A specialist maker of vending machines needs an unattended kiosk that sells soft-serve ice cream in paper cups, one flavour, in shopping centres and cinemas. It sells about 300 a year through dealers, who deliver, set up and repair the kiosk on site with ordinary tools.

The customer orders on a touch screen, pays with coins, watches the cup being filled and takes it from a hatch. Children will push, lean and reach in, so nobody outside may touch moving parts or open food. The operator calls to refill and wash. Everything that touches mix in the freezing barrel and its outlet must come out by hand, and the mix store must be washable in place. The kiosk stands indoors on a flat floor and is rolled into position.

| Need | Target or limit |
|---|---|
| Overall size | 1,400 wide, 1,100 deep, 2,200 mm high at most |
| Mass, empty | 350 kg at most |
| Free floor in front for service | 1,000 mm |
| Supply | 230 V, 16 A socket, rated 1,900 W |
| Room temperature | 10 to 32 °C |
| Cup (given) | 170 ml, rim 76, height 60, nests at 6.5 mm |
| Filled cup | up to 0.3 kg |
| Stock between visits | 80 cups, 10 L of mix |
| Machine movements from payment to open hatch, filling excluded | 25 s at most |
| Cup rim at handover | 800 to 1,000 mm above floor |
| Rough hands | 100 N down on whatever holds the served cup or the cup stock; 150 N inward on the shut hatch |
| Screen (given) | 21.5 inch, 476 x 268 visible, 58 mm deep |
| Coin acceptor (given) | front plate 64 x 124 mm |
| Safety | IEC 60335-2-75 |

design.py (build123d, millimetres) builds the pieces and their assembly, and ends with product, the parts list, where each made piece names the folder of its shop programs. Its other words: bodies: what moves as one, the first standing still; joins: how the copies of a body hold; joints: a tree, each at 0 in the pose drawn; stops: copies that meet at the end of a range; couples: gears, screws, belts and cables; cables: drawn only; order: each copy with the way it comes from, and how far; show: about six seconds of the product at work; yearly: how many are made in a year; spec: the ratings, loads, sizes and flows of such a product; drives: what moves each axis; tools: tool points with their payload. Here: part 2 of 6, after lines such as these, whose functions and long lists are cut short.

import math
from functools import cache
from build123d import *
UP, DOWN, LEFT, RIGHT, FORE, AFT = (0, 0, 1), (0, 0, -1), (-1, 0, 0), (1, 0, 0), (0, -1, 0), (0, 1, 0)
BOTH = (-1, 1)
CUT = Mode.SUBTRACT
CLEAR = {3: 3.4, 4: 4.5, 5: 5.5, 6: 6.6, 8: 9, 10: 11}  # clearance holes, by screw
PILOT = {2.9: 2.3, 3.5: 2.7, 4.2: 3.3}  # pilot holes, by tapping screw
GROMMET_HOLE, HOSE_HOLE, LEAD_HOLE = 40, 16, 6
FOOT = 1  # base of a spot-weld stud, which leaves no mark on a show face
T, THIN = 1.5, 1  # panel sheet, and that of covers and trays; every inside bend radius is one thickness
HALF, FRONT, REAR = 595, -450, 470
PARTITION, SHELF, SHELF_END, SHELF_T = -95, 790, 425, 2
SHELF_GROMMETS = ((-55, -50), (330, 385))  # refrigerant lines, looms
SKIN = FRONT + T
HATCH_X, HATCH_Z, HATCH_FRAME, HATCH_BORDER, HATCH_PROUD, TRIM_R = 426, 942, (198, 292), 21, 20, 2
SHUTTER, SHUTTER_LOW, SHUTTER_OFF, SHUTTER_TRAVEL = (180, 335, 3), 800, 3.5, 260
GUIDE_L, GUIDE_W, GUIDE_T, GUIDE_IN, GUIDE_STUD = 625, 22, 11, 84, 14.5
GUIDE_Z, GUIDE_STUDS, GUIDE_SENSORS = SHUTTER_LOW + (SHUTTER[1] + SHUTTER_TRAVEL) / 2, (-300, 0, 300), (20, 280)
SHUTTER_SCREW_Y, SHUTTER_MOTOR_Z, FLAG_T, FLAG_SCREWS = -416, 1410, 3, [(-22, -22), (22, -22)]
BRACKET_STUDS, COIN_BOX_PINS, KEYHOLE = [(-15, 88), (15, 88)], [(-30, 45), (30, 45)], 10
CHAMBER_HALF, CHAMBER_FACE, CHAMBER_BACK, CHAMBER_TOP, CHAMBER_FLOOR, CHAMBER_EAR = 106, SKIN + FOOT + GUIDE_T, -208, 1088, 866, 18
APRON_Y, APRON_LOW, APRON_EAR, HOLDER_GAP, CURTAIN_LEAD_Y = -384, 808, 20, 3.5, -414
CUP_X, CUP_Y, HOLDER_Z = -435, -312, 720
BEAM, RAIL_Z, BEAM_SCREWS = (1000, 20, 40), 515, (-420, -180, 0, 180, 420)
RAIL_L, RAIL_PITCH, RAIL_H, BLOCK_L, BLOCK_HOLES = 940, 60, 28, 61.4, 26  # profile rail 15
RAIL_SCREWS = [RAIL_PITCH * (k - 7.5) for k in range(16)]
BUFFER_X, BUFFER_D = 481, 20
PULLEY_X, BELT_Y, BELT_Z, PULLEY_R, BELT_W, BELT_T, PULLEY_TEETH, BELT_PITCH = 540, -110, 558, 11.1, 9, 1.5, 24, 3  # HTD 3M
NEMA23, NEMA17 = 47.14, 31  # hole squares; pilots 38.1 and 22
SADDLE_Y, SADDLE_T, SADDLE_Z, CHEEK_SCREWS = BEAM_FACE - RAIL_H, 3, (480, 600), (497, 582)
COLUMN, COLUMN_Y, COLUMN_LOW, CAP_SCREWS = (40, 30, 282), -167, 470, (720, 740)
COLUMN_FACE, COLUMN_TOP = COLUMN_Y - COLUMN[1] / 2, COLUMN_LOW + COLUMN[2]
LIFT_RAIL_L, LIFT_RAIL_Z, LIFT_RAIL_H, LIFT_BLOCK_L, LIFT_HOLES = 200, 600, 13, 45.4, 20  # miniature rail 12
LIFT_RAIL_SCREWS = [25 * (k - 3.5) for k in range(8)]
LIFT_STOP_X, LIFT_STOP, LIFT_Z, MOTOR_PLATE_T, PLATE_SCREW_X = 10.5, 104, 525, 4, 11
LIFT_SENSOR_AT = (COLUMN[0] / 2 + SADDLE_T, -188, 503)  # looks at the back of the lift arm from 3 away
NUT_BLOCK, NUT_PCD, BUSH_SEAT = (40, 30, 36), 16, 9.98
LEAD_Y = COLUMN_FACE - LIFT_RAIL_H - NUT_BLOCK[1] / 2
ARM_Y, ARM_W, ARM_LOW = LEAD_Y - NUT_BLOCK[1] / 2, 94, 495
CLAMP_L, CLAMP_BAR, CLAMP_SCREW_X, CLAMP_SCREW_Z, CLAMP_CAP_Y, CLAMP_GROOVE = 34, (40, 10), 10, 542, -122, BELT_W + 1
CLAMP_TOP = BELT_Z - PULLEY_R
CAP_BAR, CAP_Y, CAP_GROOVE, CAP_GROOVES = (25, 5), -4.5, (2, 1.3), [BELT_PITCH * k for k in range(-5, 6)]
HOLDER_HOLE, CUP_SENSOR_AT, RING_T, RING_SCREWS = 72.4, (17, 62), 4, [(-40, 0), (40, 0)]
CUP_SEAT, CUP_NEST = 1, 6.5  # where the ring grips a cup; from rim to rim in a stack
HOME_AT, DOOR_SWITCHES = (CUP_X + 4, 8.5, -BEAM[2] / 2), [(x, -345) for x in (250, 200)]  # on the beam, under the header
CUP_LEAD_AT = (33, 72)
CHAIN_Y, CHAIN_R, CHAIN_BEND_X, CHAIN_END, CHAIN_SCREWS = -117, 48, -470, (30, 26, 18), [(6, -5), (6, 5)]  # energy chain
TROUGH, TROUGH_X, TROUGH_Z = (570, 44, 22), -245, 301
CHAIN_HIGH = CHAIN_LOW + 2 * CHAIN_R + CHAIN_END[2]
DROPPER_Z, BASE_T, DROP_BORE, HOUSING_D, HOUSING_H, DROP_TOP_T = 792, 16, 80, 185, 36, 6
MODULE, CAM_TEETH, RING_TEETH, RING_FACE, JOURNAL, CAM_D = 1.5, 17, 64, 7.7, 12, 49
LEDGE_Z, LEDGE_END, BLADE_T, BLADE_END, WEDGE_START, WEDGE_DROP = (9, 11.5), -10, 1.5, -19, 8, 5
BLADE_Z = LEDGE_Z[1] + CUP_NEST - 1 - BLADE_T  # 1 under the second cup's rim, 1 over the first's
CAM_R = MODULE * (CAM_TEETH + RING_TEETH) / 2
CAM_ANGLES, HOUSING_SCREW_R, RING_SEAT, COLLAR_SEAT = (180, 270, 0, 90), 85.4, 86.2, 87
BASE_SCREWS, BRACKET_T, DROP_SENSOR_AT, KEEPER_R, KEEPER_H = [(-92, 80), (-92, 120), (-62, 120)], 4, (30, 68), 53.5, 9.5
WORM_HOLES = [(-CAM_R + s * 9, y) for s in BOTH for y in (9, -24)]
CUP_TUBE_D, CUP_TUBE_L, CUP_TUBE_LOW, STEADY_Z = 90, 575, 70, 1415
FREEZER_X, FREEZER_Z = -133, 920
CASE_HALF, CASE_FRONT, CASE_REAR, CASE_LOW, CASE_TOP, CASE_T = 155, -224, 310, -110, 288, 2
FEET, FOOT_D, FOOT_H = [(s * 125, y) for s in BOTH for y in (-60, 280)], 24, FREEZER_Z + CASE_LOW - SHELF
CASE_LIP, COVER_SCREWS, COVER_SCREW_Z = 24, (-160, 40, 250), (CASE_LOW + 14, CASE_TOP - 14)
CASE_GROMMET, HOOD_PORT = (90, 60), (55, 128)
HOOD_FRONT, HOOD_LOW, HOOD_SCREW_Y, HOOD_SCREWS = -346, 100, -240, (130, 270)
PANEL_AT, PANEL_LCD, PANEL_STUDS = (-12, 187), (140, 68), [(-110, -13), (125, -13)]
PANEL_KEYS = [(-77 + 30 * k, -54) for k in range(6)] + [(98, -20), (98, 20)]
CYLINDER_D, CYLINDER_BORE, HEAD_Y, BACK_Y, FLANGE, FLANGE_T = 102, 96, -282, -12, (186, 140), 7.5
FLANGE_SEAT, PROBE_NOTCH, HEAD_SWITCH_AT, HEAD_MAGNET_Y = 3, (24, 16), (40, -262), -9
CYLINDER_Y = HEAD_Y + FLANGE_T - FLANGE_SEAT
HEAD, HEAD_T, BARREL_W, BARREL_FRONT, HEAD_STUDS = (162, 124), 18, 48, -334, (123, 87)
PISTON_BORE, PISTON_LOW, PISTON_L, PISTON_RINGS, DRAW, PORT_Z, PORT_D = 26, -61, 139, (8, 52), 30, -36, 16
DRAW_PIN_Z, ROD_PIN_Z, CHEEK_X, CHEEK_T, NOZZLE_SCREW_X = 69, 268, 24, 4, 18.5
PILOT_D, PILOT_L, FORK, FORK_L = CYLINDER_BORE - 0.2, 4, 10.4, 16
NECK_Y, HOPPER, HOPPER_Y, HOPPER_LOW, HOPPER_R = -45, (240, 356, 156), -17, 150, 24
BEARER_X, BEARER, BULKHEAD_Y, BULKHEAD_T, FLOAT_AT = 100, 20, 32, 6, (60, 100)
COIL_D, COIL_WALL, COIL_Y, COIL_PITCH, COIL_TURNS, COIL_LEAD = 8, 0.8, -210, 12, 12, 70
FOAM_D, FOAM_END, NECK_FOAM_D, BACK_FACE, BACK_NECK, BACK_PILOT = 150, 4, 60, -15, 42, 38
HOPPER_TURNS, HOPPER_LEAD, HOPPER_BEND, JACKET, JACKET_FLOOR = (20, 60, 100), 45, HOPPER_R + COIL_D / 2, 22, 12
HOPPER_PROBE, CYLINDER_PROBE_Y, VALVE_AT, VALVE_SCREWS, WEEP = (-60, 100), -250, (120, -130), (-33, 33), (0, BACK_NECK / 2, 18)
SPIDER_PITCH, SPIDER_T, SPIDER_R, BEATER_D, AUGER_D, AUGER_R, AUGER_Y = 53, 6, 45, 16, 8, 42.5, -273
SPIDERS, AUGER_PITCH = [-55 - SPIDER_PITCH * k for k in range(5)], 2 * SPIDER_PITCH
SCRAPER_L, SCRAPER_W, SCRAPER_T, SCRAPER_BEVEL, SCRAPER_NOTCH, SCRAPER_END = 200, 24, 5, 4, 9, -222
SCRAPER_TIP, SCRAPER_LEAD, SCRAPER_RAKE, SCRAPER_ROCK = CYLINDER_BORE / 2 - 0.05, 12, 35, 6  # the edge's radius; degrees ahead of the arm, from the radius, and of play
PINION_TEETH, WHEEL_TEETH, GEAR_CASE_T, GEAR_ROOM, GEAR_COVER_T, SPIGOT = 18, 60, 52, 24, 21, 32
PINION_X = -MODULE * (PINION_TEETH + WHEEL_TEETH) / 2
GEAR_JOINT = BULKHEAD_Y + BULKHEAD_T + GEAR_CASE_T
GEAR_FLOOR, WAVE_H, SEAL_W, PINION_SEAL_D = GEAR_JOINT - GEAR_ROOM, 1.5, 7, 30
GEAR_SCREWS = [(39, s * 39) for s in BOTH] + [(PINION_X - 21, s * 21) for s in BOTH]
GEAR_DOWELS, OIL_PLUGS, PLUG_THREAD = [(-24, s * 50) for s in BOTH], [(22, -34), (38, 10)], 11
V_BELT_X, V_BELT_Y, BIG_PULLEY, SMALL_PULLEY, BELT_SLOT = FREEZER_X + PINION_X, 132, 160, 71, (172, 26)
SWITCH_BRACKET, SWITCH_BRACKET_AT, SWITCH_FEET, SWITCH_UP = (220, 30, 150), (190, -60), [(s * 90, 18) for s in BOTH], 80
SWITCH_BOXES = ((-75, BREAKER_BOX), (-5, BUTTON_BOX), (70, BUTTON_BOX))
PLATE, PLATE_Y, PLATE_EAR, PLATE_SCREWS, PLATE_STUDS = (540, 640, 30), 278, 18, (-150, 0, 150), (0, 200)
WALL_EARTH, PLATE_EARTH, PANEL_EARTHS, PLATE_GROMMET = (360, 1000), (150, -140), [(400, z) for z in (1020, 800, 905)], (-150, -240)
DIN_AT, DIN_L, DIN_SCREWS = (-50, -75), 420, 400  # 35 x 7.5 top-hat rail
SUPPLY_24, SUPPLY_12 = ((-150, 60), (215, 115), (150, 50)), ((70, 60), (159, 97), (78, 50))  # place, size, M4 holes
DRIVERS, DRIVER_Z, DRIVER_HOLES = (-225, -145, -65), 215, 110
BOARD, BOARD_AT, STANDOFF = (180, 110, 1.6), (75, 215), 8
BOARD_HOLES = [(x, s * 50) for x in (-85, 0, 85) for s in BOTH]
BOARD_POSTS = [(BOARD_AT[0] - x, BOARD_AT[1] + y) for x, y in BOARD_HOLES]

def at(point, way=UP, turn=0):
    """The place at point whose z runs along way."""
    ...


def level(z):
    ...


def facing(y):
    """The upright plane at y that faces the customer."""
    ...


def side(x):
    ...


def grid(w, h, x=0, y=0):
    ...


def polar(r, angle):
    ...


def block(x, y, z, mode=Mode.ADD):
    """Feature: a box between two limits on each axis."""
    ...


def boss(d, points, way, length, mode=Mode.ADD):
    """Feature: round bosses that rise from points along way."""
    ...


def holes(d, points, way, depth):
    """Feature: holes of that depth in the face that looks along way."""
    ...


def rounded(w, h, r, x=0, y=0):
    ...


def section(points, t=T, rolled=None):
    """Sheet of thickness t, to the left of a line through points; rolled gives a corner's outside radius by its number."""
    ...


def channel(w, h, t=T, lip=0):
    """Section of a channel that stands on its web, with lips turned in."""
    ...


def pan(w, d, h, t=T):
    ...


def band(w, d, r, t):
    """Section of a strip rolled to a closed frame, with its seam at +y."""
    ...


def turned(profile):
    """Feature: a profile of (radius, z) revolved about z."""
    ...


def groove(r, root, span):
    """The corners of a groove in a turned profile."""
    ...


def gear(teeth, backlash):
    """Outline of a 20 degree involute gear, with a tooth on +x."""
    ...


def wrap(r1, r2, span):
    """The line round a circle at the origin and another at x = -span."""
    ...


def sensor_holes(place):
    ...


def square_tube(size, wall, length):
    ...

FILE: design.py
def make_shutter_flag():
    """Hangs the shutter on the nut and trips its two switches; about the screw's axis at the shutter's top."""
    y = SKIN + SHUTTER_OFF + SHUTTER[2] - SHUTTER_SCREW_Y
    with BuildPart() as flag:
        extrude(Plane.YZ * section([(15, 0), (y, 0), (y, -36)], FLAG_T), 15, both=True)
        extrude(facing(y) * rounded(160, 28, 1, y=-22), -FLAG_T)
        holes(10.4, [(0, 0)], UP, FLAG_T)
        holes(3, [(s * NUT_PCD / 2, 0) for s in BOTH], UP, FLAG_T)
        holes(CLEAR[3], [(x, y, z) for x, z in FLAG_SCREWS], FORE, FLAG_T)
    return flag.part


def make_shutter_motor_bracket():
    y = SKIN + FOOT - SHUTTER_SCREW_Y
    with BuildPart() as bracket:
        extrude(Plane.YZ * section([(y, 100), (y, -2), (24, -2)], 2), 26, both=True)
        holes(CLEAR[4], [(x, y, z) for x, z in BRACKET_STUDS], FORE, 2)
        holes(22.2, [(0, 0)], UP, 2)
        holes(CLEAR[3], grid(NEMA17, NEMA17), UP, 2)
    return bracket.part


def chamber_line():
    """y and z of the chamber's inside: upper ear, roof, back, floor, apron, lower ear."""
    return [(CHAMBER_FACE, CHAMBER_TOP + CHAMBER_EAR), (CHAMBER_FACE, CHAMBER_TOP), (CHAMBER_BACK, CHAMBER_TOP), (CHAMBER_BACK, CHAMBER_FLOOR), (APRON_Y, CHAMBER_FLOOR), (CHAMBER_FACE, APRON_LOW), (CHAMBER_FACE, APRON_LOW - APRON_EAR)]


def make_chamber():
    """About the hatch's middle; its ears lie under the nuts of the shutter's guides."""
    with BuildPart() as chamber:
        extrude(Plane.YZ * section(chamber_line(), THIN), CHAMBER_HALF, both=True)
        with BuildSketch(level(CHAMBER_FLOOR)):
            Polygon(*[(x, CUP_Y + y) for x, y in holder_plan(ARM_Y - CUP_Y)], align=None)
            offset(amount=HOLDER_GAP)
        extrude(amount=-THIN, mode=CUT)
        holes(CLEAR[4], [(s * (GUIDE_IN + GUIDE_STUD), CHAMBER_FACE, GUIDE_Z + z) for s in BOTH for z in GUIDE_STUDS[:2]], FORE, THIN)
        holes(LEAD_HOLE, [(s * (GUIDE_IN + GUIDE_STUD), CURTAIN_LEAD_Y, CHAMBER_TOP) for s in BOTH], DOWN, THIN)
    return chamber.part


def make_chamber_side():
    with BuildPart() as panel:
        with BuildSketch(Plane.YZ) as outline:
            Polygon(*[(y + THIN * (y > CHAMBER_FACE), z + math.copysign(THIN, z - HATCH_Z)) for y, z in chamber_line()[1:-1]], align=None)
            fillet(outline.vertices(), 2 * THIN)
        extrude(amount=THIN / 2, both=True)
    return panel.part


# ---- Cup carrier; the carriage's pieces are drawn with the cup's x as 0


def make_beam():
    length, t, h = BEAM
    with BuildPart() as beam:
        block((-length / 2, length / 2), (0, t), (-h / 2, h / 2))
        holes(4, [(x, 0, 0) for x in RAIL_SCREWS], FORE, t)
        holes(6, [(x, 0, 0) for x in (*BEAM_SCREWS, -BUFFER_X, BUFFER_X)], FORE, t)
        holes(3, sensor_holes(at(HOME_AT, DOWN, -90)), DOWN, 12)
    return beam.part


IDLER_CLIP = (21.8, 22.55)  # groove for DIN 6799 6
IDLER_STUD = [(2.5, 0), (9.5, 0), (10, 0.5), (10, 8), (9.5, 8.5), (3.99, 8.5), *groove(3.99, 3, IDLER_CLIP), (3.99, 24.5), (3.5, 25), (0, 25), (0, 11), (2.5, 11)]


def make_idler_stud():
    with BuildPart() as stud:
        turned(IDLER_STUD)
    return stud.part


def saddle_holes():
    return [(x, SADDLE_Y, z) for x, z in grid(BLOCK_HOLES, BLOCK_HOLES, y=RAIL_Z) + [(s * CLAMP_SCREW_X, CLAMP_SCREW_Z) for s in BOTH]]


def make_saddle():
    half, reach = COLUMN[0] / 2 + SADDLE_T, LIFT_SENSOR_AT[1] - 5
    with BuildPart() as saddle:
        extrude(level(SADDLE_Z[0]) * section([(half, reach), (half, SADDLE_Y), (-half, SADDLE_Y), (-half, reach)], SADDLE_T), SADDLE_Z[1] - SADDLE_Z[0], dir=UP)
        holes(CLEAR[4], saddle_holes(), AFT, SADDLE_T)
        holes(CLEAR[5], [(0, COLUMN_Y, z) for z in CHEEK_SCREWS], RIGHT, half)
        holes(3, sensor_holes(at(LIFT_SENSOR_AT, RIGHT)), RIGHT, SADDLE_T)
    return saddle.part


def make_belt_clamp():
    """About the belt's middle line, under its cap."""
    low, face = -CLAMP_BAR[1], SADDLE_Y - BELT_Y
    with BuildPart() as clamp:
        block((-CLAMP_L / 2, CLAMP_L / 2), (face, face + CLAMP_BAR[0]), (low, 0))
        block((-CLAMP_L / 2, CLAMP_L / 2), (-CLAMP_GROOVE / 2, CLAMP_GROOVE / 2), (-BELT_T, 0), CUT)
        holes(4, [(s * CLAMP_SCREW_X, face, CLAMP_SCREW_Z - CLAMP_TOP) for s in BOTH], FORE, 10)
        holes(3, [(s * CLAMP_SCREW_X, CLAMP_CAP_Y - BELT_Y) for s in BOTH], UP, -low)
    return clamp.part


def make_clamp_cap():
    """Its grooves take eleven of the belt's teeth."""
    (w, t), (wide, deep) = CAP_BAR, CAP_GROOVE
    with BuildPart() as cap:
        block((-CLAMP_L / 2, CLAMP_L / 2), (CAP_Y - w / 2, CAP_Y + w / 2), (0, t))
        with Locations([(x, CAP_Y, deep / 2) for x in CAP_GROOVES]):
            Box(wide, w, deep, mode=CUT)
        holes(CLEAR[3], [(s * CLAMP_SCREW_X, CLAMP_CAP_Y - BELT_Y) for s in BOTH], DOWN, t)
    return cap.part


def column_threads():
    """Size, places, the way that their face looks, depth."""
    w, d, _ = COLUMN
    return [
        (3, [(0, -d / 2, LIFT_RAIL_Z + z - COLUMN_LOW) for z in LIFT_RAIL_SCREWS], FORE, 8),
        (5, [(LIFT_STOP_X, -d / 2, LIFT_RAIL_Z + s * LIFT_STOP - COLUMN_LOW) for s in BOTH], FORE, 9),
        *[(5, [(s * w / 2, 0, z - COLUMN_LOW) for z in (*CHEEK_SCREWS, *CAP_SCREWS)], (s, 0, 0), 13) for s in BOTH],
        (5, [(s * PLATE_SCREW_X, 0, 0) for s in BOTH], DOWN, 13),
    ]


def make_column():
    w, d, h = COLUMN
    with BuildPart() as column:
        block((-w / 2, w / 2), (-d / 2, d / 2), (0, h))
        for thread in column_threads():
            holes(*thread)
    return column.part


def make_motor_plate():
    with BuildPart() as plate:
        extrude(rounded(46, 82, 3, y=18), MOTOR_PLATE_T)
        holes(22.2, [(0, 0)], DOWN, MOTOR_PLATE_T)
        holes(CLEAR[3] + 0.6, grid(NEMA17, NEMA17), DOWN, MOTOR_PLATE_T)
        holes(CLEAR[5], [(s * PLATE_SCREW_X, COLUMN_Y - LEAD_Y) for s in BOTH], DOWN, MOTOR_PLATE_T)
    return plate.part


def make_chain_bracket():
    """Hangs under the motor plate, by its screws, and carries the energy chain's moving end."""
    top, web = COLUMN_LOW - MOTOR_PLATE_T, COLUMN_Y + 18
    with BuildPart() as bracket:
        extrude(Plane.YZ * section([(CHAIN_Y + 14, CHAIN_HIGH + 2), (web, CHAIN_HIGH + 2), (web, top), (COLUMN_Y - 12, top)], 2), 20, both=True)
        holes(CLEAR[5], [(s * PLATE_SCREW_X, COLUMN_Y, top) for s in BOTH], UP, 2)
        holes(PILOT[3.5], [(x, CHAIN_Y + y, CHAIN_HIGH) for x, y in CHAIN_SCREWS], DOWN, 2)
    return bracket.part


def make_chain_trough():
    length, w, h = TROUGH
    with BuildPart() as trough:
        extrude(Plane.YZ * channel(w, h), length / 2, both=True)
        holes(PILOT[3.5], [(x - TROUGH_X, CHAIN_Y + y - PARTITION + w / 2) for x, y in CHAIN_SCREWS], DOWN, T)
    return trough.part


def make_column_cap():
    """About the lead screw, from its top face."""
    half, top = COLUMN[0] / 2 + SADDLE_T, COLUMN_TOP + 2 * SADDLE_T
    with BuildPart() as cap:
        extrude(facing(-12) * section([(half, -46), (half, 0), (-half, 0), (-half, -46)], SADDLE_T), 70, dir=AFT)
        holes(BUSH_SEAT, [(0, 0)], UP, SADDLE_T)
        holes(CLEAR[5], [(0, COLUMN_Y - LEAD_Y, z - top) for z in CAP_SCREWS], RIGHT, half)
    return cap.part


def make_nut_block():
    with BuildPart() as nut_block:
        Box(*NUT_BLOCK)
        holes(10.5, [(0, 0)], UP, NUT_BLOCK[2])
        holes(CLEAR[3], [(x, 0, z) for x, z in grid(LIFT_HOLES, LIFT_HOLES)], FORE, NUT_BLOCK[1])
        holes(3, [(0, s * NUT_PCD / 2, NUT_BLOCK[2] / 2) for s in BOTH], UP, 8)
    return nut_block.part


def make_lift_arm():
    x = ARM_W / 2
    with BuildPart() as arm:
        extrude(level(ARM_LOW - LIFT_Z) * section([(x, -28), (x, 0), (-x, 0), (-x, -28)], 2), HOLDER_Z - T - ARM_LOW, dir=UP)
        holes(CLEAR[3], [(x, 0, z) for x, z in grid(LIFT_HOLES, LIFT_HOLES)], AFT, 2)
    return arm.part


def holder_plan(back=ARM_Y - CUP_Y - 4):
    x = ARM_W / 2 + T
    return [(-x, back), (-x, -30), (20 - x, -50), (x - 20, -50), (x, -30), (x, back)]


def make_holder():
    """About the cup's axis, from the top plate's upper face."""
    with BuildPart() as holder:
        extrude(level(-T) * section(holder_plan()), 125, dir=DOWN)
        with BuildSketch(Plane.YZ):
            Polygon((-55, -130), (45, -130), (45, -127), (-20, -102), (-55, -102), align=None)
            Polygon((-16, -38), (-16, -80), (8, -96), (44, -96), (44, -38), align=None)
            add(rounded(60, 14, 2, 14, -17))
        extrude(amount=ARM_W, both=True, mode=CUT)
        extrude(facing(-50) * rounded(36, 18, 2, y=-17), -T, mode=CUT)
    return holder.part


def make_holder_top():
    with BuildPart() as top:
        with BuildSketch() as plan:
            Polygon(*holder_plan(), align=None)
            fillet(plan.vertices(), 2 * T)
        extrude(amount=-T)
        holes(HOLDER_HOLE, [(0, 0)], UP, T)
        holes(LEAD_HOLE, [CUP_LEAD_AT], UP, T)
        holes(PILOT[2.9], sensor_holes(Pos(CUP_SENSOR_AT)) + RING_SCREWS, UP, T)
    return top.part


CUP_POT = (-35, -32)  # lower and upper face of the pot's floor, which lies 3 under the cup
CUP_RING = [
    (0, CUP_POT[0]), (33.5, CUP_POT[0]), (34, CUP_POT[0] + 0.5), (34, -8), (35.5, -8), (36, -7.5), (36, 0), (44, 0), (44, RING_T - 1), (43, RING_T),
    (35, RING_T), (32, CUP_SEAT), (32, CUP_POT[1] + 3), (29, CUP_POT[1]), (0, CUP_POT[1]),
]


def make_cup_ring():
    """Its closed pot keeps hands out of the holder when the cup is gone; the hole in its side lets air out."""
    with BuildPart() as ring:
        turned(CUP_RING)
        holes(3, [(34, 0, -12)], RIGHT, 4)
        holes(3.1, RING_SCREWS, DOWN, RING_T)
    return ring.part


# ---- Cup dropper


def make_dropper_bracket():
    wall = T - HALF - CUP_X
    with BuildPart() as bracket:
        extrude(facing(30) * section([(-50, 0), (wall, 0), (wall, -60)], BRACKET_T), 102, dir=AFT)
        holes(4, BASE_SCREWS, UP, BRACKET_T)
    return bracket.part


def make_tube_steady():
    wall = T - HALF - CUP_X
    with BuildPart() as steady:
        extrude(Plane.XZ * section([(-50, 0), (wall, 0), (wall, -30)]), 30, both=True)
        extrude(rounded(124, 90, 12, y=15), -T)
        holes(CUP_TUBE_D + 1, [(0, 0)], UP, T)
        block((-CUP_TUBE_D / 2 - 0.5, CUP_TUBE_D / 2 + 0.5), (-40, 0), (-T, 0), CUT)
    return steady.part


def housing_screws():
    return [polar(HOUSING_SCREW_R, a + 45) for a in CAM_ANGLES]


def keeper_screws():
    return [polar(KEEPER_R, a + 45) for a in CAM_ANGLES]


def make_dropper_base():
    with BuildPart() as base:
        with BuildSketch() as plan:
            Polygon((-60, -96), (51, -96), (96, -51), (96, 132), (-105, 132), (-105, -51), align=None)
            fillet(plan.vertices(), 6)
        extrude(amount=BASE_T)
        holes(DROP_BORE, [(0, 0)], DOWN, BASE_T)
        holes(RING_SEAT, [(0, 0, BASE_T)], UP, 6)
        holes(JOURNAL + 0.3, [polar(CAM_R, a) for a in CAM_ANGLES], DOWN, BASE_T)
        holes(4, housing_screws() + keeper_screws(), DOWN, BASE_T)
        holes(CLEAR[4], BASE_SCREWS, DOWN, BASE_T)
        holes(CLEAR[3], WORM_HOLES, DOWN, BASE_T)
        holes(6.5, [(x, y, BASE_T) for x, y in WORM_HOLES], UP, 4)
    return base.part


RING_TIP = MODULE * (RING_TEETH + 2) / 2
RING_BLANK = [(DROP_BORE / 2, -5.5), (42.6, -5.5), (43, -5), (43, 0), (RING_TIP, 0), (RING_TIP, RING_FACE), (DROP_BORE / 2 + 1, RING_FACE), (DROP_BORE / 2, RING_FACE - 1)]


def make_ring_gear():
    with BuildPart() as ring:
        turned(RING_BLANK)
        extrude(level(-6) * gear(RING_TEETH, 0.15), 15, dir=UP, mode=Mode.INTERSECT)
    return ring.part


def make_dropper_cam():
    """The cups lie toward -x, on the ledge. In one turn the blade takes the second cup, the ledge leaves, the wedge strips the lowest cup off, and the ledge comes back."""
    r = CAM_D / 2
    with BuildPart() as cam:
        with BuildSketch(side(WEDGE_START)):
            Polygon((r, BLADE_Z), (-r, BLADE_Z), (-r, BLADE_Z - WEDGE_DROP), align=None)
        extrude(amount=r)
        block((BLADE_END, r), (-r, r), (BLADE_Z, BLADE_Z + BLADE_T))
        block((-r, LEDGE_END), (-r, r), LEDGE_Z)
        block((LEDGE_END, 0), (-8, 8), LEDGE_Z)
        boss(CAM_D, [(0, 0)], UP, HOUSING_H, Mode.INTERSECT)
        boss(JOURNAL, [(0, 0, -11)], UP, HOUSING_H + 16)
        extrude(level(0.1) * gear(CAM_TEETH, 0.35), 8.9, dir=UP)
        boss(18, [(0, 0, 8)], UP, HOUSING_H - 8.3)
        extrude(level(HOUSING_H - 6) * rounded(20, 11, 5, 8), 5)
        holes(6.1, [(12.5, 0, HOUSING_H - 1)], UP, 3)
        extrude(level(-11) * flatted(5.96, 5.46), 10, mode=CUT)
    return cam.part


def flatted(d, across):
    """A round with a flat toward +y."""
    with BuildSketch() as shaft:
        Circle(d / 2)
        with Locations((0, across)):
            Rectangle(d, d, mode=CUT)
    return shaft.sketch


HOUSING = [(87.5, 0), (92, 0), (92.5, 0.5), (92.5, 17), (91.5, 17), (91.5, 19), (92.5, 19), (92.5, 35.5), (92, HOUSING_H), (87.5, HOUSING_H)]


def make_dropper_housing():
    with BuildPart() as housing:
        turned(HOUSING)
    return housing.part


def make_dropper_top():
    with BuildPart() as top:
        boss(HOUSING_D - 1, [(0, 0)], UP, DROP_TOP_T)
        holes(COLLAR_SEAT, [(0, 0)], DOWN, DROP_TOP_T)
        holes(JOURNAL + 0.3, [polar(CAM_R, a) for a in CAM_ANGLES], DOWN, DROP_TOP_T)
        holes(CLEAR[4], housing_screws(), DOWN, DROP_TOP_T)
        holes(PILOT[2.9], sensor_holes(Pos(DROP_SENSOR_AT)), DOWN, DROP_TOP_T)
    return top.part


TUBE_SEAT = CUP_TUBE_LOW - BASE_T - HOUSING_H - DROP_TOP_T
COLLAR = [(DROP_BORE / 2, -5.8), (42.8, -5.8), (43.35, -4.8), (43.35, 0), (49, 0), (49, 49.5), (48.5, 50), (45.8, 50), (45.2, 49), (45.2, TUBE_SEAT), (42, TUBE_SEAT), (DROP_BORE / 2, TUBE_SEAT - 4)]
TUBE_CAP = [(0, 3), (0, 0), (45.2, 0), (45.2, -17), (45.8, -18), (48, -18), (48, 2), (47, 3)]


def make_dropper_collar():
    with BuildPart() as collar:
        turned(COLLAR)
    return collar.part


def round_tube(d, bore, length):
    with BuildPart() as tube:
        boss(d, [(0, 0)], UP, length)
        holes(bore, [(0, 0)], DOWN, length)
    return tube.part


def make_cup_tube():
    return round_tube(CUP_TUBE_D, CUP_TUBE_D - 6, CUP_TUBE_L)


def make_tube_cap():
    with BuildPart() as cap:
        turned(TUBE_CAP)
    return cap.part


# ---- Freezer case


def make_chassis():
    half, floor = CASE_HALF - T, CASE_LOW + CASE_T
    with BuildPart() as chassis:
        extrude(Plane.YZ * section([(CASE_FRONT, CASE_TOP), (CASE_FRONT, CASE_LOW), (CASE_REAR, CASE_LOW), (CASE_REAR, CASE_TOP)], CASE_T), half - 2 * CASE_T, both=True)
        extrude(facing(CASE_FRONT + 6) * Pos(0, CASE_LOW) * channel(2 * half, CASE_LIP, CASE_T), CASE_REAR - CASE_FRONT - 12, dir=AFT)
        for y in (CASE_FRONT, CASE_REAR - CASE_T):
            block((-half, half), (y, y + CASE_T), (CASE_LOW + 6, CASE_TOP))
        holes(CYLINDER_D + 0.4, [(0, CASE_FRONT, 0)], FORE, CASE_T)
        extrude(facing(CASE_FRONT) * rounded(*PROBE_NOTCH, 4, CYLINDER_D / 2 + 9), -CASE_T, mode=CUT)  # the probe and the shroud's foam go in here
        holes(GROMMET_HOLE, [(HOOD_PORT[0], CASE_FRONT, HOOD_PORT[1])], FORE, CASE_T)
        holes(GROMMET_HOLE, [(CASE_GROMMET[0], CASE_REAR, CASE_GROMMET[1])], AFT, CASE_T)
        holes(GROMMET_HOLE, [(SHELF_GROMMETS[0][0] - FREEZER_X, SHELF_GROMMETS[0][1], floor)], UP, CASE_T)
        extrude(level(floor) * rounded(*BELT_SLOT, 6, PINION_X, V_BELT_Y), -CASE_T, mode=CUT)
        holes(PILOT[4.2], [(0, y, COVER_SCREW_Z[0]) for y in COVER_SCREWS], RIGHT, CASE_HALF)
        holes(PILOT[4.2], [(VALVE_AT[0], VALVE_AT[1] + y, floor) for y in VALVE_SCREWS], UP, CASE_T)
    return chassis.part


def make_freezer_top():
    with BuildPart() as top:
        across = Pos(0, CASE_TOP) * Rot(0, 0, 180) * channel(2 * (CASE_HALF - T), CASE_LIP)
        extrude(facing(CASE_FRONT + CASE_T) * across, CASE_REAR - CASE_FRONT - 2 * CASE_T, dir=AFT)
        extrude(level(CASE_TOP) * rounded(HOPPER[0] + 2, HOPPER[1] + 2, HOPPER_R + 1, y=HOPPER_Y), -T, mode=CUT)
        holes(PILOT[4.2], [(0, y, COVER_SCREW_Z[1]) for y in COVER_SCREWS], RIGHT, CASE_HALF)
    return top.part


def make_freezer_side():
    with BuildPart() as panel:
        block((-THIN / 2, THIN / 2), (CASE_FRONT, CASE_REAR), (CASE_LOW, CASE_TOP))
        holes(CLEAR[4], [(0, y, z) for y in COVER_SCREWS for z in COVER_SCREW_Z], RIGHT, THIN)
    return panel.part


def make_freezer_foot():
    return round_tube(FOOT_D, 6, FOOT_H)


def panel_cutouts(play):
    with BuildSketch() as cutouts:
        RectangleRounded(PANEL_LCD[0] + play, PANEL_LCD[1] + play, 4)
        with Locations(PANEL_KEYS):
            Circle(7 + play / 2)
    return cutouts.sketch


def make_hood():
    """About the middle of its front face, which looks down."""
    depth, h = CASE_FRONT - HOOD_FRONT, CASE_TOP - HOOD_LOW
    middle = HOOD_LOW + h / 2
    with BuildPart() as hood:
        pan(2 * CASE_HALF, h, depth)
        extrude(Pos(PANEL_AT[0], middle - PANEL_AT[1]) * Rot(180, 0, 0) * panel_cutouts(0.6), -T, mode=CUT)
        block((-22, 22), (h / 2 - T, h / 2), (CUP_Y - HOOD_FRONT - 17, depth), CUT)
        holes(CLEAR[4], [(0, middle - z, HOOD_SCREW_Y - HOOD_FRONT) for z in HOOD_SCREWS], RIGHT, CASE_HALF)
    return hood.part


def make_fascia():
    with BuildPart() as fascia:
        extrude(rounded(2 * CASE_HALF - 8, 154, 2, -PANEL_AT[0], HOOD_LOW + 81 - PANEL_AT[1]), 2)
        extrude(panel_cutouts(0.6), 2, mode=CUT)
    return fascia.part


def make_hood_lug():
    """Stands on the right of the chassis' front, midway between the hood's screws; turned over, on the left."""
    half = (HOOD_SCREWS[1] - HOOD_SCREWS[0]) / 2
    with BuildPart() as lug:
        extrude(section([(0, -26), (0, 0), (-22, 0)]), half + 10, both=True)
        holes(PILOT[4.2], [(0, HOOD_SCREW_Y - CASE_FRONT, s * half) for s in BOTH], RIGHT, T)
    return lug.part


def make_rod_cheek():
    """About the push rod's upper pin."""
    wall = CASE_FRONT - CUP_Y
    with BuildPart() as cheek:
        with BuildSketch(Plane.YZ):
            Polygon((-12, 12), (-12, -12), (wall - 12, -90), (wall, -90), (wall, 12), align=None)
        extrude(amount=CHEEK_T / 2, both=True)
        holes(6.2, [(0, 0, 0)], RIGHT, CHEEK_T)
    return cheek.part


def make_hopper_bearer():
    return square_tube(BEARER, 1.5, CASE_REAR - CASE_FRONT - 2 * CASE_T)


def make_bulkhead():
    low, high = CASE_LOW + CASE_T, HOPPER_LOW - BEARER
    with BuildPart() as bulkhead:
        extrude(rounded(2 * BEARER_X + 30, high - low, 3, y=(high + low) / 2), -BULKHEAD_T)
        extrude(rounded(160, 40, 10, y=90), -BULKHEAD_T, mode=CUT)
        holes(BACK_PILOT + 0.3, [(0, 0)], UP, BULKHEAD_T)
        holes(6, GEAR_SCREWS, UP, BULKHEAD_T)
    return bulkhead.part


def make_hopper_wall():
    with BuildPart() as wall:
        extrude(band(*HOPPER[:2], HOPPER_R, T), HOPPER[2], dir=UP)
    return wall.part


def make_hopper_floor():
    with BuildPart() as floor:
        extrude(rounded(*HOPPER[:2], HOPPER_R), T)
        holes(20, [(0, NECK_Y - HOPPER_Y)], DOWN, T)
        holes(10.4, [FLOAT_AT], DOWN, T)
    return floor.part


def hopper_coil_corners():
    """Three turns round the hopper; each climbs to the next along the back."""
    x, y = ((size + COIL_D) / 2 for size in HOPPER[:2])
    corners = [(x, y + HOPPER_LEAD, HOPPER_TURNS[0])]
    for z, above in zip(HOPPER_TURNS, HOPPER_TURNS[1:]):
        corners += [(x, -y, z), (-x, -y, z), (-x, y, z), (-50, y, z), (50, y, above), (x, y, above)]
    return corners + [(x, -y, above), (-x, -y, above), (-x, y + HOPPER_LEAD, above)]


def make_hopper_coil():
    corners = hopper_coil_corners()
    with BuildPart() as coil:
        with BuildLine() as run:
            FilletPolyline(*corners, radius=HOPPER_BEND)
        with BuildSketch(Plane(corners[0], z_dir=FORE)):
            Circle(COIL_D / 2)
            Circle(COIL_D / 2 - COIL_WALL, mode=CUT)
        sweep(path=run.wire())
    return coil.part


def make_hopper_collar():
    with BuildPart() as collar:
        with BuildSketch():
            RectangleRounded(HOPPER[0] + 30, HOPPER[1] + 30, HOPPER_R + 15)
            RectangleRounded(HOPPER[0] + 0.6, HOPPER[1] + 0.6, HOPPER_R + 0.3, mode=CUT)
        extrude(amount=8)
    return collar.part


def make_hopper_lid():
    with BuildPart() as lid:
        pan(HOPPER[0] + 5, HOPPER[1] + 5, 12)
        holes(CLEAR[5], [(0, 0)], DOWN, T)
    return lid.part


# ---- Freezing cylinder and beater; round pieces lie along their own z, which is the cabinet's y


def make_cylinder():
    with BuildPart() as cylinder:
        add(round_tube(CYLINDER_D, CYLINDER_BORE, BACK_Y - CYLINDER_Y))
        holes(20, [(0, -CYLINDER_D / 2, NECK_Y - CYLINDER_Y)], FORE, 8)
    return cylinder.part


def make_head_flange():
    """The cylinder is welded into the seat in its back; then its face and its bore are cut, which seal and centre the head."""
    with BuildPart() as flange:
        extrude(rounded(*FLANGE, 14), FLANGE_T)
        holes(CYLINDER_BORE, [(0, 0)], DOWN, FLANGE_T)
        holes(CYLINDER_D + 0.2, [(0, 0, FLANGE_T)], UP, FLANGE_SEAT)
        holes(8, grid(*HEAD_STUDS), DOWN, FLANGE_T)
    return flange.part


def shroud_pilots():
    x, y = HEAD_SWITCH_AT
    return sensor_holes(at((x, -FLANGE[1] / 2, y - HEAD_Y - FLANGE_T), FORE, 90))


def make_head_shroud():
    with BuildPart() as shroud:
        extrude(band(*FLANGE, 14, T), CASE_FRONT - HEAD_Y - FLANGE_T, dir=UP)
        holes(PILOT[2.9], shroud_pilots(), FORE, T)
    return shroud.part


BACK_REAR, SPIGOT_Y, SPIGOT_END = -4, BULKHEAD_Y + BULKHEAD_T - 0.2, BULKHEAD_Y + 10

CYLINDER_BACK = [
    (16.5, BACK_FACE), (47.4, BACK_FACE), (47.9, BACK_FACE + 0.5), (47.9, BACK_Y), (CYLINDER_D / 2, BACK_Y), (CYLINDER_D / 2, BACK_REAR), (BACK_NECK / 2, BACK_REAR),
    (BACK_NECK / 2, BULKHEAD_Y), (BACK_PILOT / 2, BULKHEAD_Y), (BACK_PILOT / 2, SPIGOT_Y), (SPIGOT / 2 - 0.02, SPIGOT_Y), (SPIGOT / 2 - 0.02, SPIGOT_END - 0.5), (SPIGOT / 2 - 0.5, SPIGOT_END),
    (11, SPIGOT_END), (11, BULKHEAD_Y - 2), (15, BULKHEAD_Y - 2), (15, BACK_FACE + 1.5),
]
NECK_TOP = HOPPER_LOW + T
FEED_NECK = [(6, 48), (9.9, 48), (9.9, 51), (12.5, 51), (12.5, HOPPER_LOW), (9.9, HOPPER_LOW), (9.9, NECK_TOP), (8.6, NECK_TOP), (8.1, NECK_TOP - 1.5), (8.1, NECK_TOP - 25), (6, NECK_TOP - 25)]
AIR_L, AIR_HOLE_Z, AIR_GROOVE, AIR_ROOT = 175, 31, (8, 10.8), 6.45  # the air tube's mouth stands above a full hopper's mix
AIR_TUBE = [(5, 0), (7.5, 0), (8, 1), *groove(8, AIR_ROOT, AIR_GROOVE), (8, AIR_L), (5, AIR_L)]


def make_cylinder_back():
    """The bell seal runs on its face; what passes that runs out by the drain in its neck, short of the gearbox."""
    with BuildPart() as back:
        turned(CYLINDER_BACK)
        holes(8, [WEEP], AFT, 10)
    return back.part


def make_feed_neck():
    with BuildPart() as neck:
        turned(FEED_NECK)
    return neck.part


def make_air_tube():
    """Mix runs in by the side hole, and draws air down the bore."""
    with BuildPart() as tube:
        turned(AIR_TUBE)
        holes(3, [(8, 0, AIR_HOLE_Z)], RIGHT, 4)
    return tube.part


def coil_path():
    helix = Edge.make_helix(COIL_PITCH, COIL_PITCH * COIL_TURNS, (CYLINDER_D + COIL_D) / 2)
    return [Edge.make_line(helix @ 0 + Vector(FORE) * COIL_LEAD, helix @ 0), helix, Edge.make_line(helix @ 1, helix @ 1 + Vector(AFT) * COIL_LEAD)]


def make_evaporator():
    with BuildPart() as coil:
        for run in coil_path():
            with BuildSketch(Plane(run @ 0, z_dir=AFT)):
                Circle(COIL_D / 2)
                Circle(COIL_D / 2 - COIL_WALL, mode=CUT)
            sweep(path=run, is_frenet=True)
    return coil.part


SQUARE_SHOULDER, HUB_FLOAT = BULKHEAD_Y - 3.7, 1.5  # the output shaft's shoulder, and the beater's end float toward it
SQUARE, SOCKET, SQUARE_L, HUB_BORE, HUB_D, HUB_LOW, HUB_END = 14, 14.2, 20, 14.5, 28, SPIDERS[0] + SPIDER_T / 2, SQUARE_SHOULDER - HUB_FLOAT
NOSE_Y, BELL_L, BELL_SQUEEZE = HEAD_Y + PILOT_L + 0.3, 13.5, 1.5  # the nose's shoulder; the bell seal's free length, and what it loses when fitted
COLLAR_Y, SOCKET_Y = BACK_FACE - BELL_L + BELL_SQUEEZE, HUB_END - SQUARE_L - 1
BEATER_SHAFT = [(0, NOSE_Y - 7.8), (5.4, NOSE_Y - 7.8), (5.9, NOSE_Y - 7.3), (5.9, NOSE_Y), (BEATER_D / 2, NOSE_Y), (BEATER_D / 2, HUB_LOW), (7.2, HUB_LOW), (7.2, HUB_LOW + 7.5), (6.7, HUB_LOW + 8), (0, HUB_LOW + 8)]
BEATER_HUB = [
    (0, HUB_LOW + 9), (HUB_BORE / 2, HUB_LOW + 9), (HUB_BORE / 2, HUB_LOW), (HUB_D / 2, HUB_LOW), (HUB_D / 2, COLLAR_Y - 8), (18, COLLAR_Y - 3), (18, COLLAR_Y), (HUB_D / 2, COLLAR_Y),
    (HUB_D / 2, HUB_END - 2), (HUB_D / 2 - 1, HUB_END), (HUB_BORE / 2, HUB_END), (HUB_BORE / 2, SOCKET_Y - 7), (0, SOCKET_Y - 7),
]
BLADE = Rot(0, 0, -SCRAPER_LEAD) * Pos(SCRAPER_TIP, 0) * Rot(0, 0, -SCRAPER_RAKE) * Pos(0, SCRAPER_BEVEL - SCRAPER_T / 2)  # a scraper's place about the beater's axis


def make_beater_shaft():
    with BuildPart() as shaft:
        turned(BEATER_SHAFT)
    return shaft.part


def make_beater_hub():
    """Carries the bell seal, and behind it slips over the output shaft's square: beater and seal come out together for cleaning."""
    with BuildPart() as hub:
        turned(BEATER_HUB)
        with BuildSketch(level(SOCKET_Y)):
            Rectangle(SOCKET, SOCKET)
        extrude(amount=HUB_END - SOCKET_Y, mode=CUT)
    return hub.part


def make_spider():
    """Its long arms carry the scrapers, in flared slots that let them rock; its short ones carry the auger."""
    root, half = SCRAPER_NOTCH - SCRAPER_W, SCRAPER_T / 2 + 0.2
    mouth = half - root * math.tan(math.radians(SCRAPER_ROCK))
    with BuildPart() as spider:
        with BuildSketch():
            Rectangle(12, 2 * AUGER_R)
            Circle(AUGER_R - AUGER_D / 2, mode=Mode.INTERSECT)
            Rectangle(2 * SPIDER_R, 20)
            Circle(SPIDER_R, mode=Mode.INTERSECT)
            Circle(16)
            Circle(BEATER_D / 2 + 0.1, mode=CUT)
            with Locations([Rot(0, 0, a) * BLADE for a in (0, 180)]):
                Polygon((root, -half), (0, -mouth), (0, mouth), (root, half), align=None, mode=CUT)
        extrude(amount=SPIDER_T / 2, both=True)
    return spider.part


def auger_path():
    height = SPIDERS[-2] + 6 - AUGER_Y
    return Edge.make_helix(AUGER_PITCH, height, AUGER_R, lefthand=True)


def make_auger():
    run = auger_path()
    with BuildPart() as auger:
        with BuildSketch(Plane(run @ 0, z_dir=FORE)):
            Circle(AUGER_D / 2)
        sweep(path=run, is_frenet=True)
    return auger.part


def make_scraper():
    """About its edge; it hooks over four spiders. The edge leads, so the mix that it ploughs swings it against the wall."""
    root = SCRAPER_NOTCH - SCRAPER_W
    with BuildPart() as scraper:
        with BuildSketch(Plane.XZ):
            with Locations((-SCRAPER_W, SCRAPER_END)):
                Rectangle(SCRAPER_W, SCRAPER_L, align=Align.MIN)
            with Locations([(root - SCRAPER_NOTCH, y) for y in SPIDERS[:-1]]):
                Rectangle(2 * SCRAPER_NOTCH, SPIDER_T + 0.6, mode=CUT)
            with Locations([(root - 1.1, y + s * 2.2) for y in SPIDERS[:-1] for s in BOTH]):
                Circle(1.6, mode=CUT)  # corner relief for the router
        extrude(amount=SCRAPER_T / 2, both=True)
        chamfer(scraper.edges().filter_by(Axis.Z).group_by(Axis.X)[-1].sort_by(Axis.Y)[-1], SCRAPER_BEVEL)
    return scraper.part


# ---- Filling head


HEAD_GROOVE = (104, 111.6, 2.3)  # for an O-ring 104 x 3
NOSE_SEAT, BARREL_R, INSERT = 13.94, 12, (4, 6)  # hole and length of an M3 insert
RELIEF, RELIEF_RAMP, LEAD_IN = 1.6, 8, 1  # the bore widens by ramps round the port, so that the lower O-ring passes it free


def make_head():
    """About the cylinder's axis, from its sealing face; its pilot centres it in the flange."""
    (w, h), nozzle = HEAD, CUP_Y - HEAD_Y
    with BuildPart() as head:
        extrude(Plane.XZ * rounded(w, h, 16), HEAD_T)
        block((-BARREL_W / 2, BARREL_W / 2), (BARREL_FRONT - HEAD_Y, 0), (-h / 2, h / 2))
        fillet(head.edges().filter_by(Axis.Z).group_by(Axis.Y)[0], BARREL_R)
        boss(PILOT_D, [(0, 0, 0)], AFT, PILOT_L)
        chamfer(head.edges().group_by(Axis.Y)[-1], 1)
        holes(PISTON_BORE, [(0, nozzle, 0)], UP, h)
        holes(CLEAR[8], [(x, 0, z) for x, z in grid(*HEAD_STUDS)], AFT, HEAD_T)
        for z, way, depth, ramp in ((PORT_Z, UP, RELIEF, RELIEF_RAMP), (PORT_Z, DOWN, RELIEF, RELIEF_RAMP), (h / 2, DOWN, LEAD_IN, 30)):
            with Locations(at((0, nozzle, z), way)):
                Cone(PISTON_BORE / 2 + depth, PISTON_BORE / 2, depth / math.tan(math.radians(ramp)), align=(Align.CENTER, Align.CENTER, Align.MIN), mode=CUT)
        holes(PORT_D, [(0, PILOT_L, PORT_Z)], AFT, PILOT_L - nozzle - 7)
        holes(NOSE_SEAT, [(0, PILOT_L, 0)], AFT, 8)
        holes(INSERT[0], [(s * NOZZLE_SCREW_X, nozzle, -h / 2) for s in BOTH], DOWN, INSERT[1] + 2)
        holes(6.1, [(HEAD_SWITCH_AT[0], HEAD_MAGNET_Y, h / 2)], UP, 3)
        with BuildSketch(Plane.XZ):
            Circle(HEAD_GROOVE[1] / 2)
            Circle(HEAD_GROOVE[0] / 2, mode=CUT)
        extrude(amount=HEAD_GROOVE[2], mode=CUT)
    return head.part


PISTON_R, PISTON_ROOT, PISTON_GROOVES = PISTON_BORE / 2 - 0.1, 10.75, [(z - 1.75, z + 1.75) for z in PISTON_RINGS]
PISTON = [(0, 0), (PISTON_R - 0.6, 0), (PISTON_R, 1), *(p for span in PISTON_GROOVES for p in groove(PISTON_R, PISTON_ROOT, span)), (PISTON_R, PISTON_L - 0.5), (PISTON_R - 0.5, PISTON_L), (0, PISTON_L)]
HAND_NUT = [(4, 0), (8.5, 0), (9, 0.5), (9, 25), (15, 25), (16, 26), (16, 41), (15, 42), (0, 42), (0, 22), (4, 22)]


def make_piston():
    """Its top is forked, so that it slides forward off the ram with the head."""
    with BuildPart() as piston:
        turned(PISTON)
        block((-FORK / 2, FORK / 2), (-PISTON_BORE, PISTON_BORE), (PISTON_L - FORK_L, PISTON_L), CUT)
        holes(4.1, [(0, 0, DRAW_PIN_Z - PISTON_LOW)], RIGHT, PISTON_BORE)
    return piston.part


def make_hand_nut():
    with BuildPart() as nut:
        turned(HAND_NUT)
    return nut.part


def make_nozzle():
    with BuildPart() as nozzle:
        with BuildSketch():
            RectangleRounded(BARREL_W, 36, 10)
            Polygon(*[polar((11, 6)[k % 2], 30 * k + 90) for k in range(12)], align=None, mode=CUT)
        extrude(amount=3)
        holes(CLEAR[3], [(s * NOZZLE_SCREW_X, 0) for s in BOTH], DOWN, 3)
    return nozzle.part


# ---- Beater gearbox: the case and the cover are drawn from their joint face, about the output shaft


# It runs in 35 ml of food-grade gear oil, ISO VG 220, up to the level plug; its joint is sealed with liquid gasket
BIG_SEAT, SMALL_SEAT, DOWEL_FIT = 42.02, 35.02, 4.98  # H7 for bearings 6004 and 6003, whose outer rings slide under the wave washers
THRUST_SHOULDER = 34  # bore of the cover's shoulder, which takes the auger's thrust from the rear 6004's outer ring


def make_gear_case():
    with BuildPart() as case:
        extrude(Face(wrap(62, 38, -PINION_X)), GEAR_CASE_T, dir=DOWN)
        extrude(Face(wrap(49, 22, -PINION_X)), GEAR_ROOM, dir=DOWN, mode=CUT)
        holes(BIG_SEAT, [(0, 0, -GEAR_ROOM)], UP, 12 + WAVE_H)
        holes(SMALL_SEAT, [(PINION_X, 0, -GEAR_ROOM)], UP, 10)
        holes(27, [(PINION_X, 0, -GEAR_ROOM)], UP, 11)
        holes(SPIGOT, [(0, 0)], UP, GEAR_CASE_T)
        holes(CLEAR[6], GEAR_SCREWS, UP, GEAR_CASE_T)
        holes(DOWEL_FIT, GEAR_DOWELS, UP, 9)
    return case.part


def make_gear_cover():
    with BuildPart() as cover:
        extrude(Face(wrap(62, 38, -PINION_X)), GEAR_COVER_T, dir=UP)
        holes(BIG_SEAT, [(0, 0)], DOWN, 12)
        holes(THRUST_SHOULDER, [(0, 0)], DOWN, 13)
        holes(SMALL_SEAT, [(PINION_X, 0)], DOWN, 10 + WAVE_H)
        holes(PINION_SEAL_D, [(PINION_X, 0)], DOWN, GEAR_COVER_T)
        holes(9, OIL_PLUGS, DOWN, GEAR_COVER_T)  # filler and level, M10 x 1
        holes(10, [(x, y, GEAR_COVER_T) for x, y in OIL_PLUGS], UP, PLUG_THREAD)
        holes(CLEAR[6], GEAR_SCREWS, DOWN, GEAR_COVER_T)
        holes(5.02, GEAR_DOWELS, DOWN, GEAR_COVER_T)
    return cover.part


WHEEL_KEY, PULLEY_KEY = (6, 16, 10, GEAR_FLOOR + 13), (5, 22, 8, V_BELT_Y)  # width, length, the shaft's radius, its middle along the shaft
SQUARE_END, KEYWAY_TOP, TRACK_END, OUTPUT_END = SQUARE_SHOULDER - SQUARE_L, 12.8, GEAR_FLOOR - 12.5, GEAR_JOINT + 12
SEAT, PINION_SEAT, TRACK = 20.012 / 2, 17.012 / 2, 19.96 / 2  # m5; the oil seal's track lets the bearing pass
OUTPUT_SHAFT = [
    (0, SQUARE_END), (8, SQUARE_END), (9, SQUARE_END + 1), (9, SQUARE_END + SQUARE_L), (TRACK, SQUARE_END + SQUARE_L + 2), (TRACK, TRACK_END), (SEAT, TRACK_END),
    (SEAT, GEAR_FLOOR), (13, GEAR_FLOOR), (13, GEAR_FLOOR + 3), (SEAT, GEAR_FLOOR + 3), (SEAT, OUTPUT_END - 0.5), (9.5, OUTPUT_END), (0, OUTPUT_END),
]
PINION_TIP, WHEEL_TIP = (MODULE * (z + 2) / 2 for z in (PINION_TEETH, WHEEL_TEETH))
PINION_FACE, PULLEY_SHOULDER = (GEAR_FLOOR + 2, GEAR_JOINT - 2), V_BELT_Y - 15
PINION_START, PINION_END, PINION_TRACK, PINION_TRACK_Y = GEAR_FLOOR - 10, V_BELT_Y + 23, 16.96 / 2, GEAR_JOINT + 11
PINION_BLANK = [
    (0, PINION_START), (8, PINION_START), (PINION_SEAT, PINION_START + 0.5), (PINION_SEAT, GEAR_FLOOR), (10.5, GEAR_FLOOR), (10.5, PINION_FACE[0]), (PINION_TIP, PINION_FACE[0]),
    (PINION_TIP, PINION_FACE[1]), (10.5, PINION_FACE[1]), (10.5, GEAR_JOINT), (PINION_SEAT, GEAR_JOINT), (PINION_SEAT, PINION_TRACK_Y), (PINION_TRACK, PINION_TRACK_Y),
    (PINION_TRACK, PULLEY_SHOULDER), (7.99, PULLEY_SHOULDER), (7.99, PINION_END - 0.5), (7.5, PINION_END), (0, PINION_END),
]
WHEEL_FACE, WHEEL_BORE, WHEEL_COLLAR_R = (GEAR_FLOOR + 3, GEAR_JOINT - 3), 19.98, 12.5  # the keyway cuts right through the collar
WHEEL_BLANK = [(10.5, WHEEL_FACE[0]), (WHEEL_TIP, WHEEL_FACE[0]), (WHEEL_TIP, WHEEL_FACE[1]), (WHEEL_COLLAR_R, WHEEL_FACE[1]), (WHEEL_COLLAR_R, GEAR_JOINT), (WHEEL_BORE / 2, GEAR_JOINT), (WHEEL_BORE / 2, WHEEL_FACE[0] + 0.5)]


def keyway(key):
    """Feature: a closed keyway toward +x."""
    width, length, r, z = key
    with BuildSketch(side(r - 0.6 * width)) as slot:
        with Locations((0, z)):
            SlotOverall(length, width, rotation=90)
    extrude(slot.sketch, width, mode=CUT)


def make_output_shaft():
    with BuildPart() as shaft:
        turned(OUTPUT_SHAFT)
        with BuildSketch(level(SQUARE_END)):
            Circle(SQUARE)
            Rectangle(SQUARE, SQUARE, mode=CUT)
        extrude(amount=SQUARE_L, mode=CUT)
        keyway(WHEEL_KEY)
    return shaft.part


def make_pinion_shaft():
    with BuildPart() as shaft:
        turned(PINION_BLANK)
        extrude(gear(PINION_TEETH, 0.1), PINION_END + 1, dir=UP, mode=Mode.INTERSECT)
        keyway(PULLEY_KEY)
    return shaft.part


def make_gear_wheel():
    with BuildPart() as wheel:
        turned(WHEEL_BLANK)
        extrude(gear(WHEEL_TEETH, 0.1), GEAR_JOINT, dir=UP, mode=Mode.INTERSECT)
        block((0, KEYWAY_TOP), (-WHEEL_KEY[0] / 2, WHEEL_KEY[0] / 2), (0, GEAR_JOINT), CUT)
    return wheel.part


# ---- Electrics


def plate_holes():
    """Pilot holes of the rail and the drivers, then the supplies' screws; x and height from the plate's middle."""
    pilots = [(DIN_AT[0] + s * DIN_SCREWS / 2, DIN_AT[1]) for s in BOTH] + [(x, DRIVER_Z + s * DRIVER_HOLES / 2) for x in DRIVERS for s in BOTH]
    return pilots, [p for place, _, pattern in (SUPPLY_24, SUPPLY_12) for p in grid(*pattern, *place)]


def make_electrical_plate():
    w, h, _ = PLATE
    pilots, supplies = plate_holes()
    with BuildPart() as plate:
        pan(*PLATE)
        holes(PILOT[3.5], [(x, -z) for x, z in pilots], DOWN, T)
        holes(CLEAR[4], [(x, -z) for x, z in supplies], DOWN, T)
        holes(4.2, [(x, -z) for x, z in BOARD_POSTS], DOWN, T)
        holes(GROMMET_HOLE, [(PLATE_GROMMET[0], -PLATE_GROMMET[1])], DOWN, T)
        holes(PILOT[4.2], [(x, h / 2, PLATE_EAR) for x in PLATE_SCREWS], AFT, T)
        holes(CLEAR[4], [(w / 2, -z, PLATE_EAR) for z in PLATE_STUDS], RIGHT, T)
    return plate.part


def switch_screws():
    """x and height on the bracket."""
    return [(centre + x, SWITCH_UP + z) for centre, (_, screws) in SWITCH_BOXES for x, z in screws]


def make_switch_bracket():
    w, d, h = SWITCH_BRACKET
    with BuildPart() as bracket:
        extrude(Plane.YZ * section([(0, h), (0, 0), (d, 0)], 2), w / 2, both=True)
        holes(PILOT[4.2], [(x, 0, z) for x, z in switch_screws()], FORE, 2)
        holes(CLEAR[4], SWITCH_FEET, DOWN, 2)
    return bracket.part


def make_controller_board():
    with BuildPart() as board:
        extrude(rounded(*BOARD[:2], 3), BOARD[2])
        holes(3.2, BOARD_HOLES, DOWN, BOARD[2])
    return board.part


# ---- Standard parts

HEADS = {"ISO4762": {3: (5.5, 3), 4: (7, 4), 5: (8.5, 5), 6: (10, 6)}, "ISO7380": {3: (5.7, 1.65), 4: (7.6, 2.2), 5: (9.5, 2.75)}}
NUTS = {3: (5.5, 2.4), 4: (7, 3.2), 6: (10, 5.2), 8: (13, 6.8), 10: (16, 8.4)}
BEARINGS = {6003: (17, 22.8, 35, 10), 6004: (20, 27, 42, 12)}  # bore, inner ring, outside, width


def hexagon(across, z, height, mode=Mode.ADD):
    """Feature: a hexagon on the z axis."""
    with BuildSketch(level(z)) as outline:
        RegularPolygon(across / 2, 6, major_radius=False)
    extrude(outline.sketch, height, mode=mode)


@cache
def socket_screw(d, length, kind="ISO4762"):
    across, high = HEADS[kind][d]
    crown = [(across / 2, 0.9 * high), (across / 2 - 0.1 * high, high)] if kind == "ISO4762" else [(across / 2, 0.15 * high), (0.45 * across, 0.42 * high), (0.22 * across, high)]
    with BuildPart() as screw:
        turned([(0, -length), (0.39 * d, -length), (d / 2, 0.12 * d - length), (d / 2, 0), (across / 2, 0), *crown, (0, high)])
        hexagon((0.8 if kind == "ISO4762" else 0.62) * d, 0.45 * high, high, CUT)
    return screw.part


def button_screw(d, length):
    return socket_screw(d, length, "ISO7380")


@cache
def tapping_screw(d, length):
    with BuildPart() as screw:
        turned([(0, -length), (0.1 * d, -length), (d / 2, 0.8 * d - length), (d / 2, 0), (0.95 * d, 0), (0.95 * d, 0.38 * d), (0.7 * d, 0.62 * d), (0.4 * d, 0.7 * d), (0, 0.7 * d)])
        for x, y in ((0.45, 0.1), (0.1, 0.45)):
            block((-x * d, x * d), (-y * d, y * d), (0.3 * d, d), CUT)
    return screw.part


@cache
def hex_bolt(d, length):
    with BuildPart() as bolt:
        boss(d, [(0, 0)], DOWN, length)
        hexagon(NUTS[d][0], 0, 5.3)
    return bolt.part


@cache
def nut(d, across=None, high=None, flange=0):
    with BuildPart() as part:
        hexagon(across or NUTS[d][0], 0, high or NUTS[d][1])
        if flange:
            boss(flange, [(0, 0)], UP, 1)
        holes(d, [(0, 0)], DOWN, 20)
    return part.part
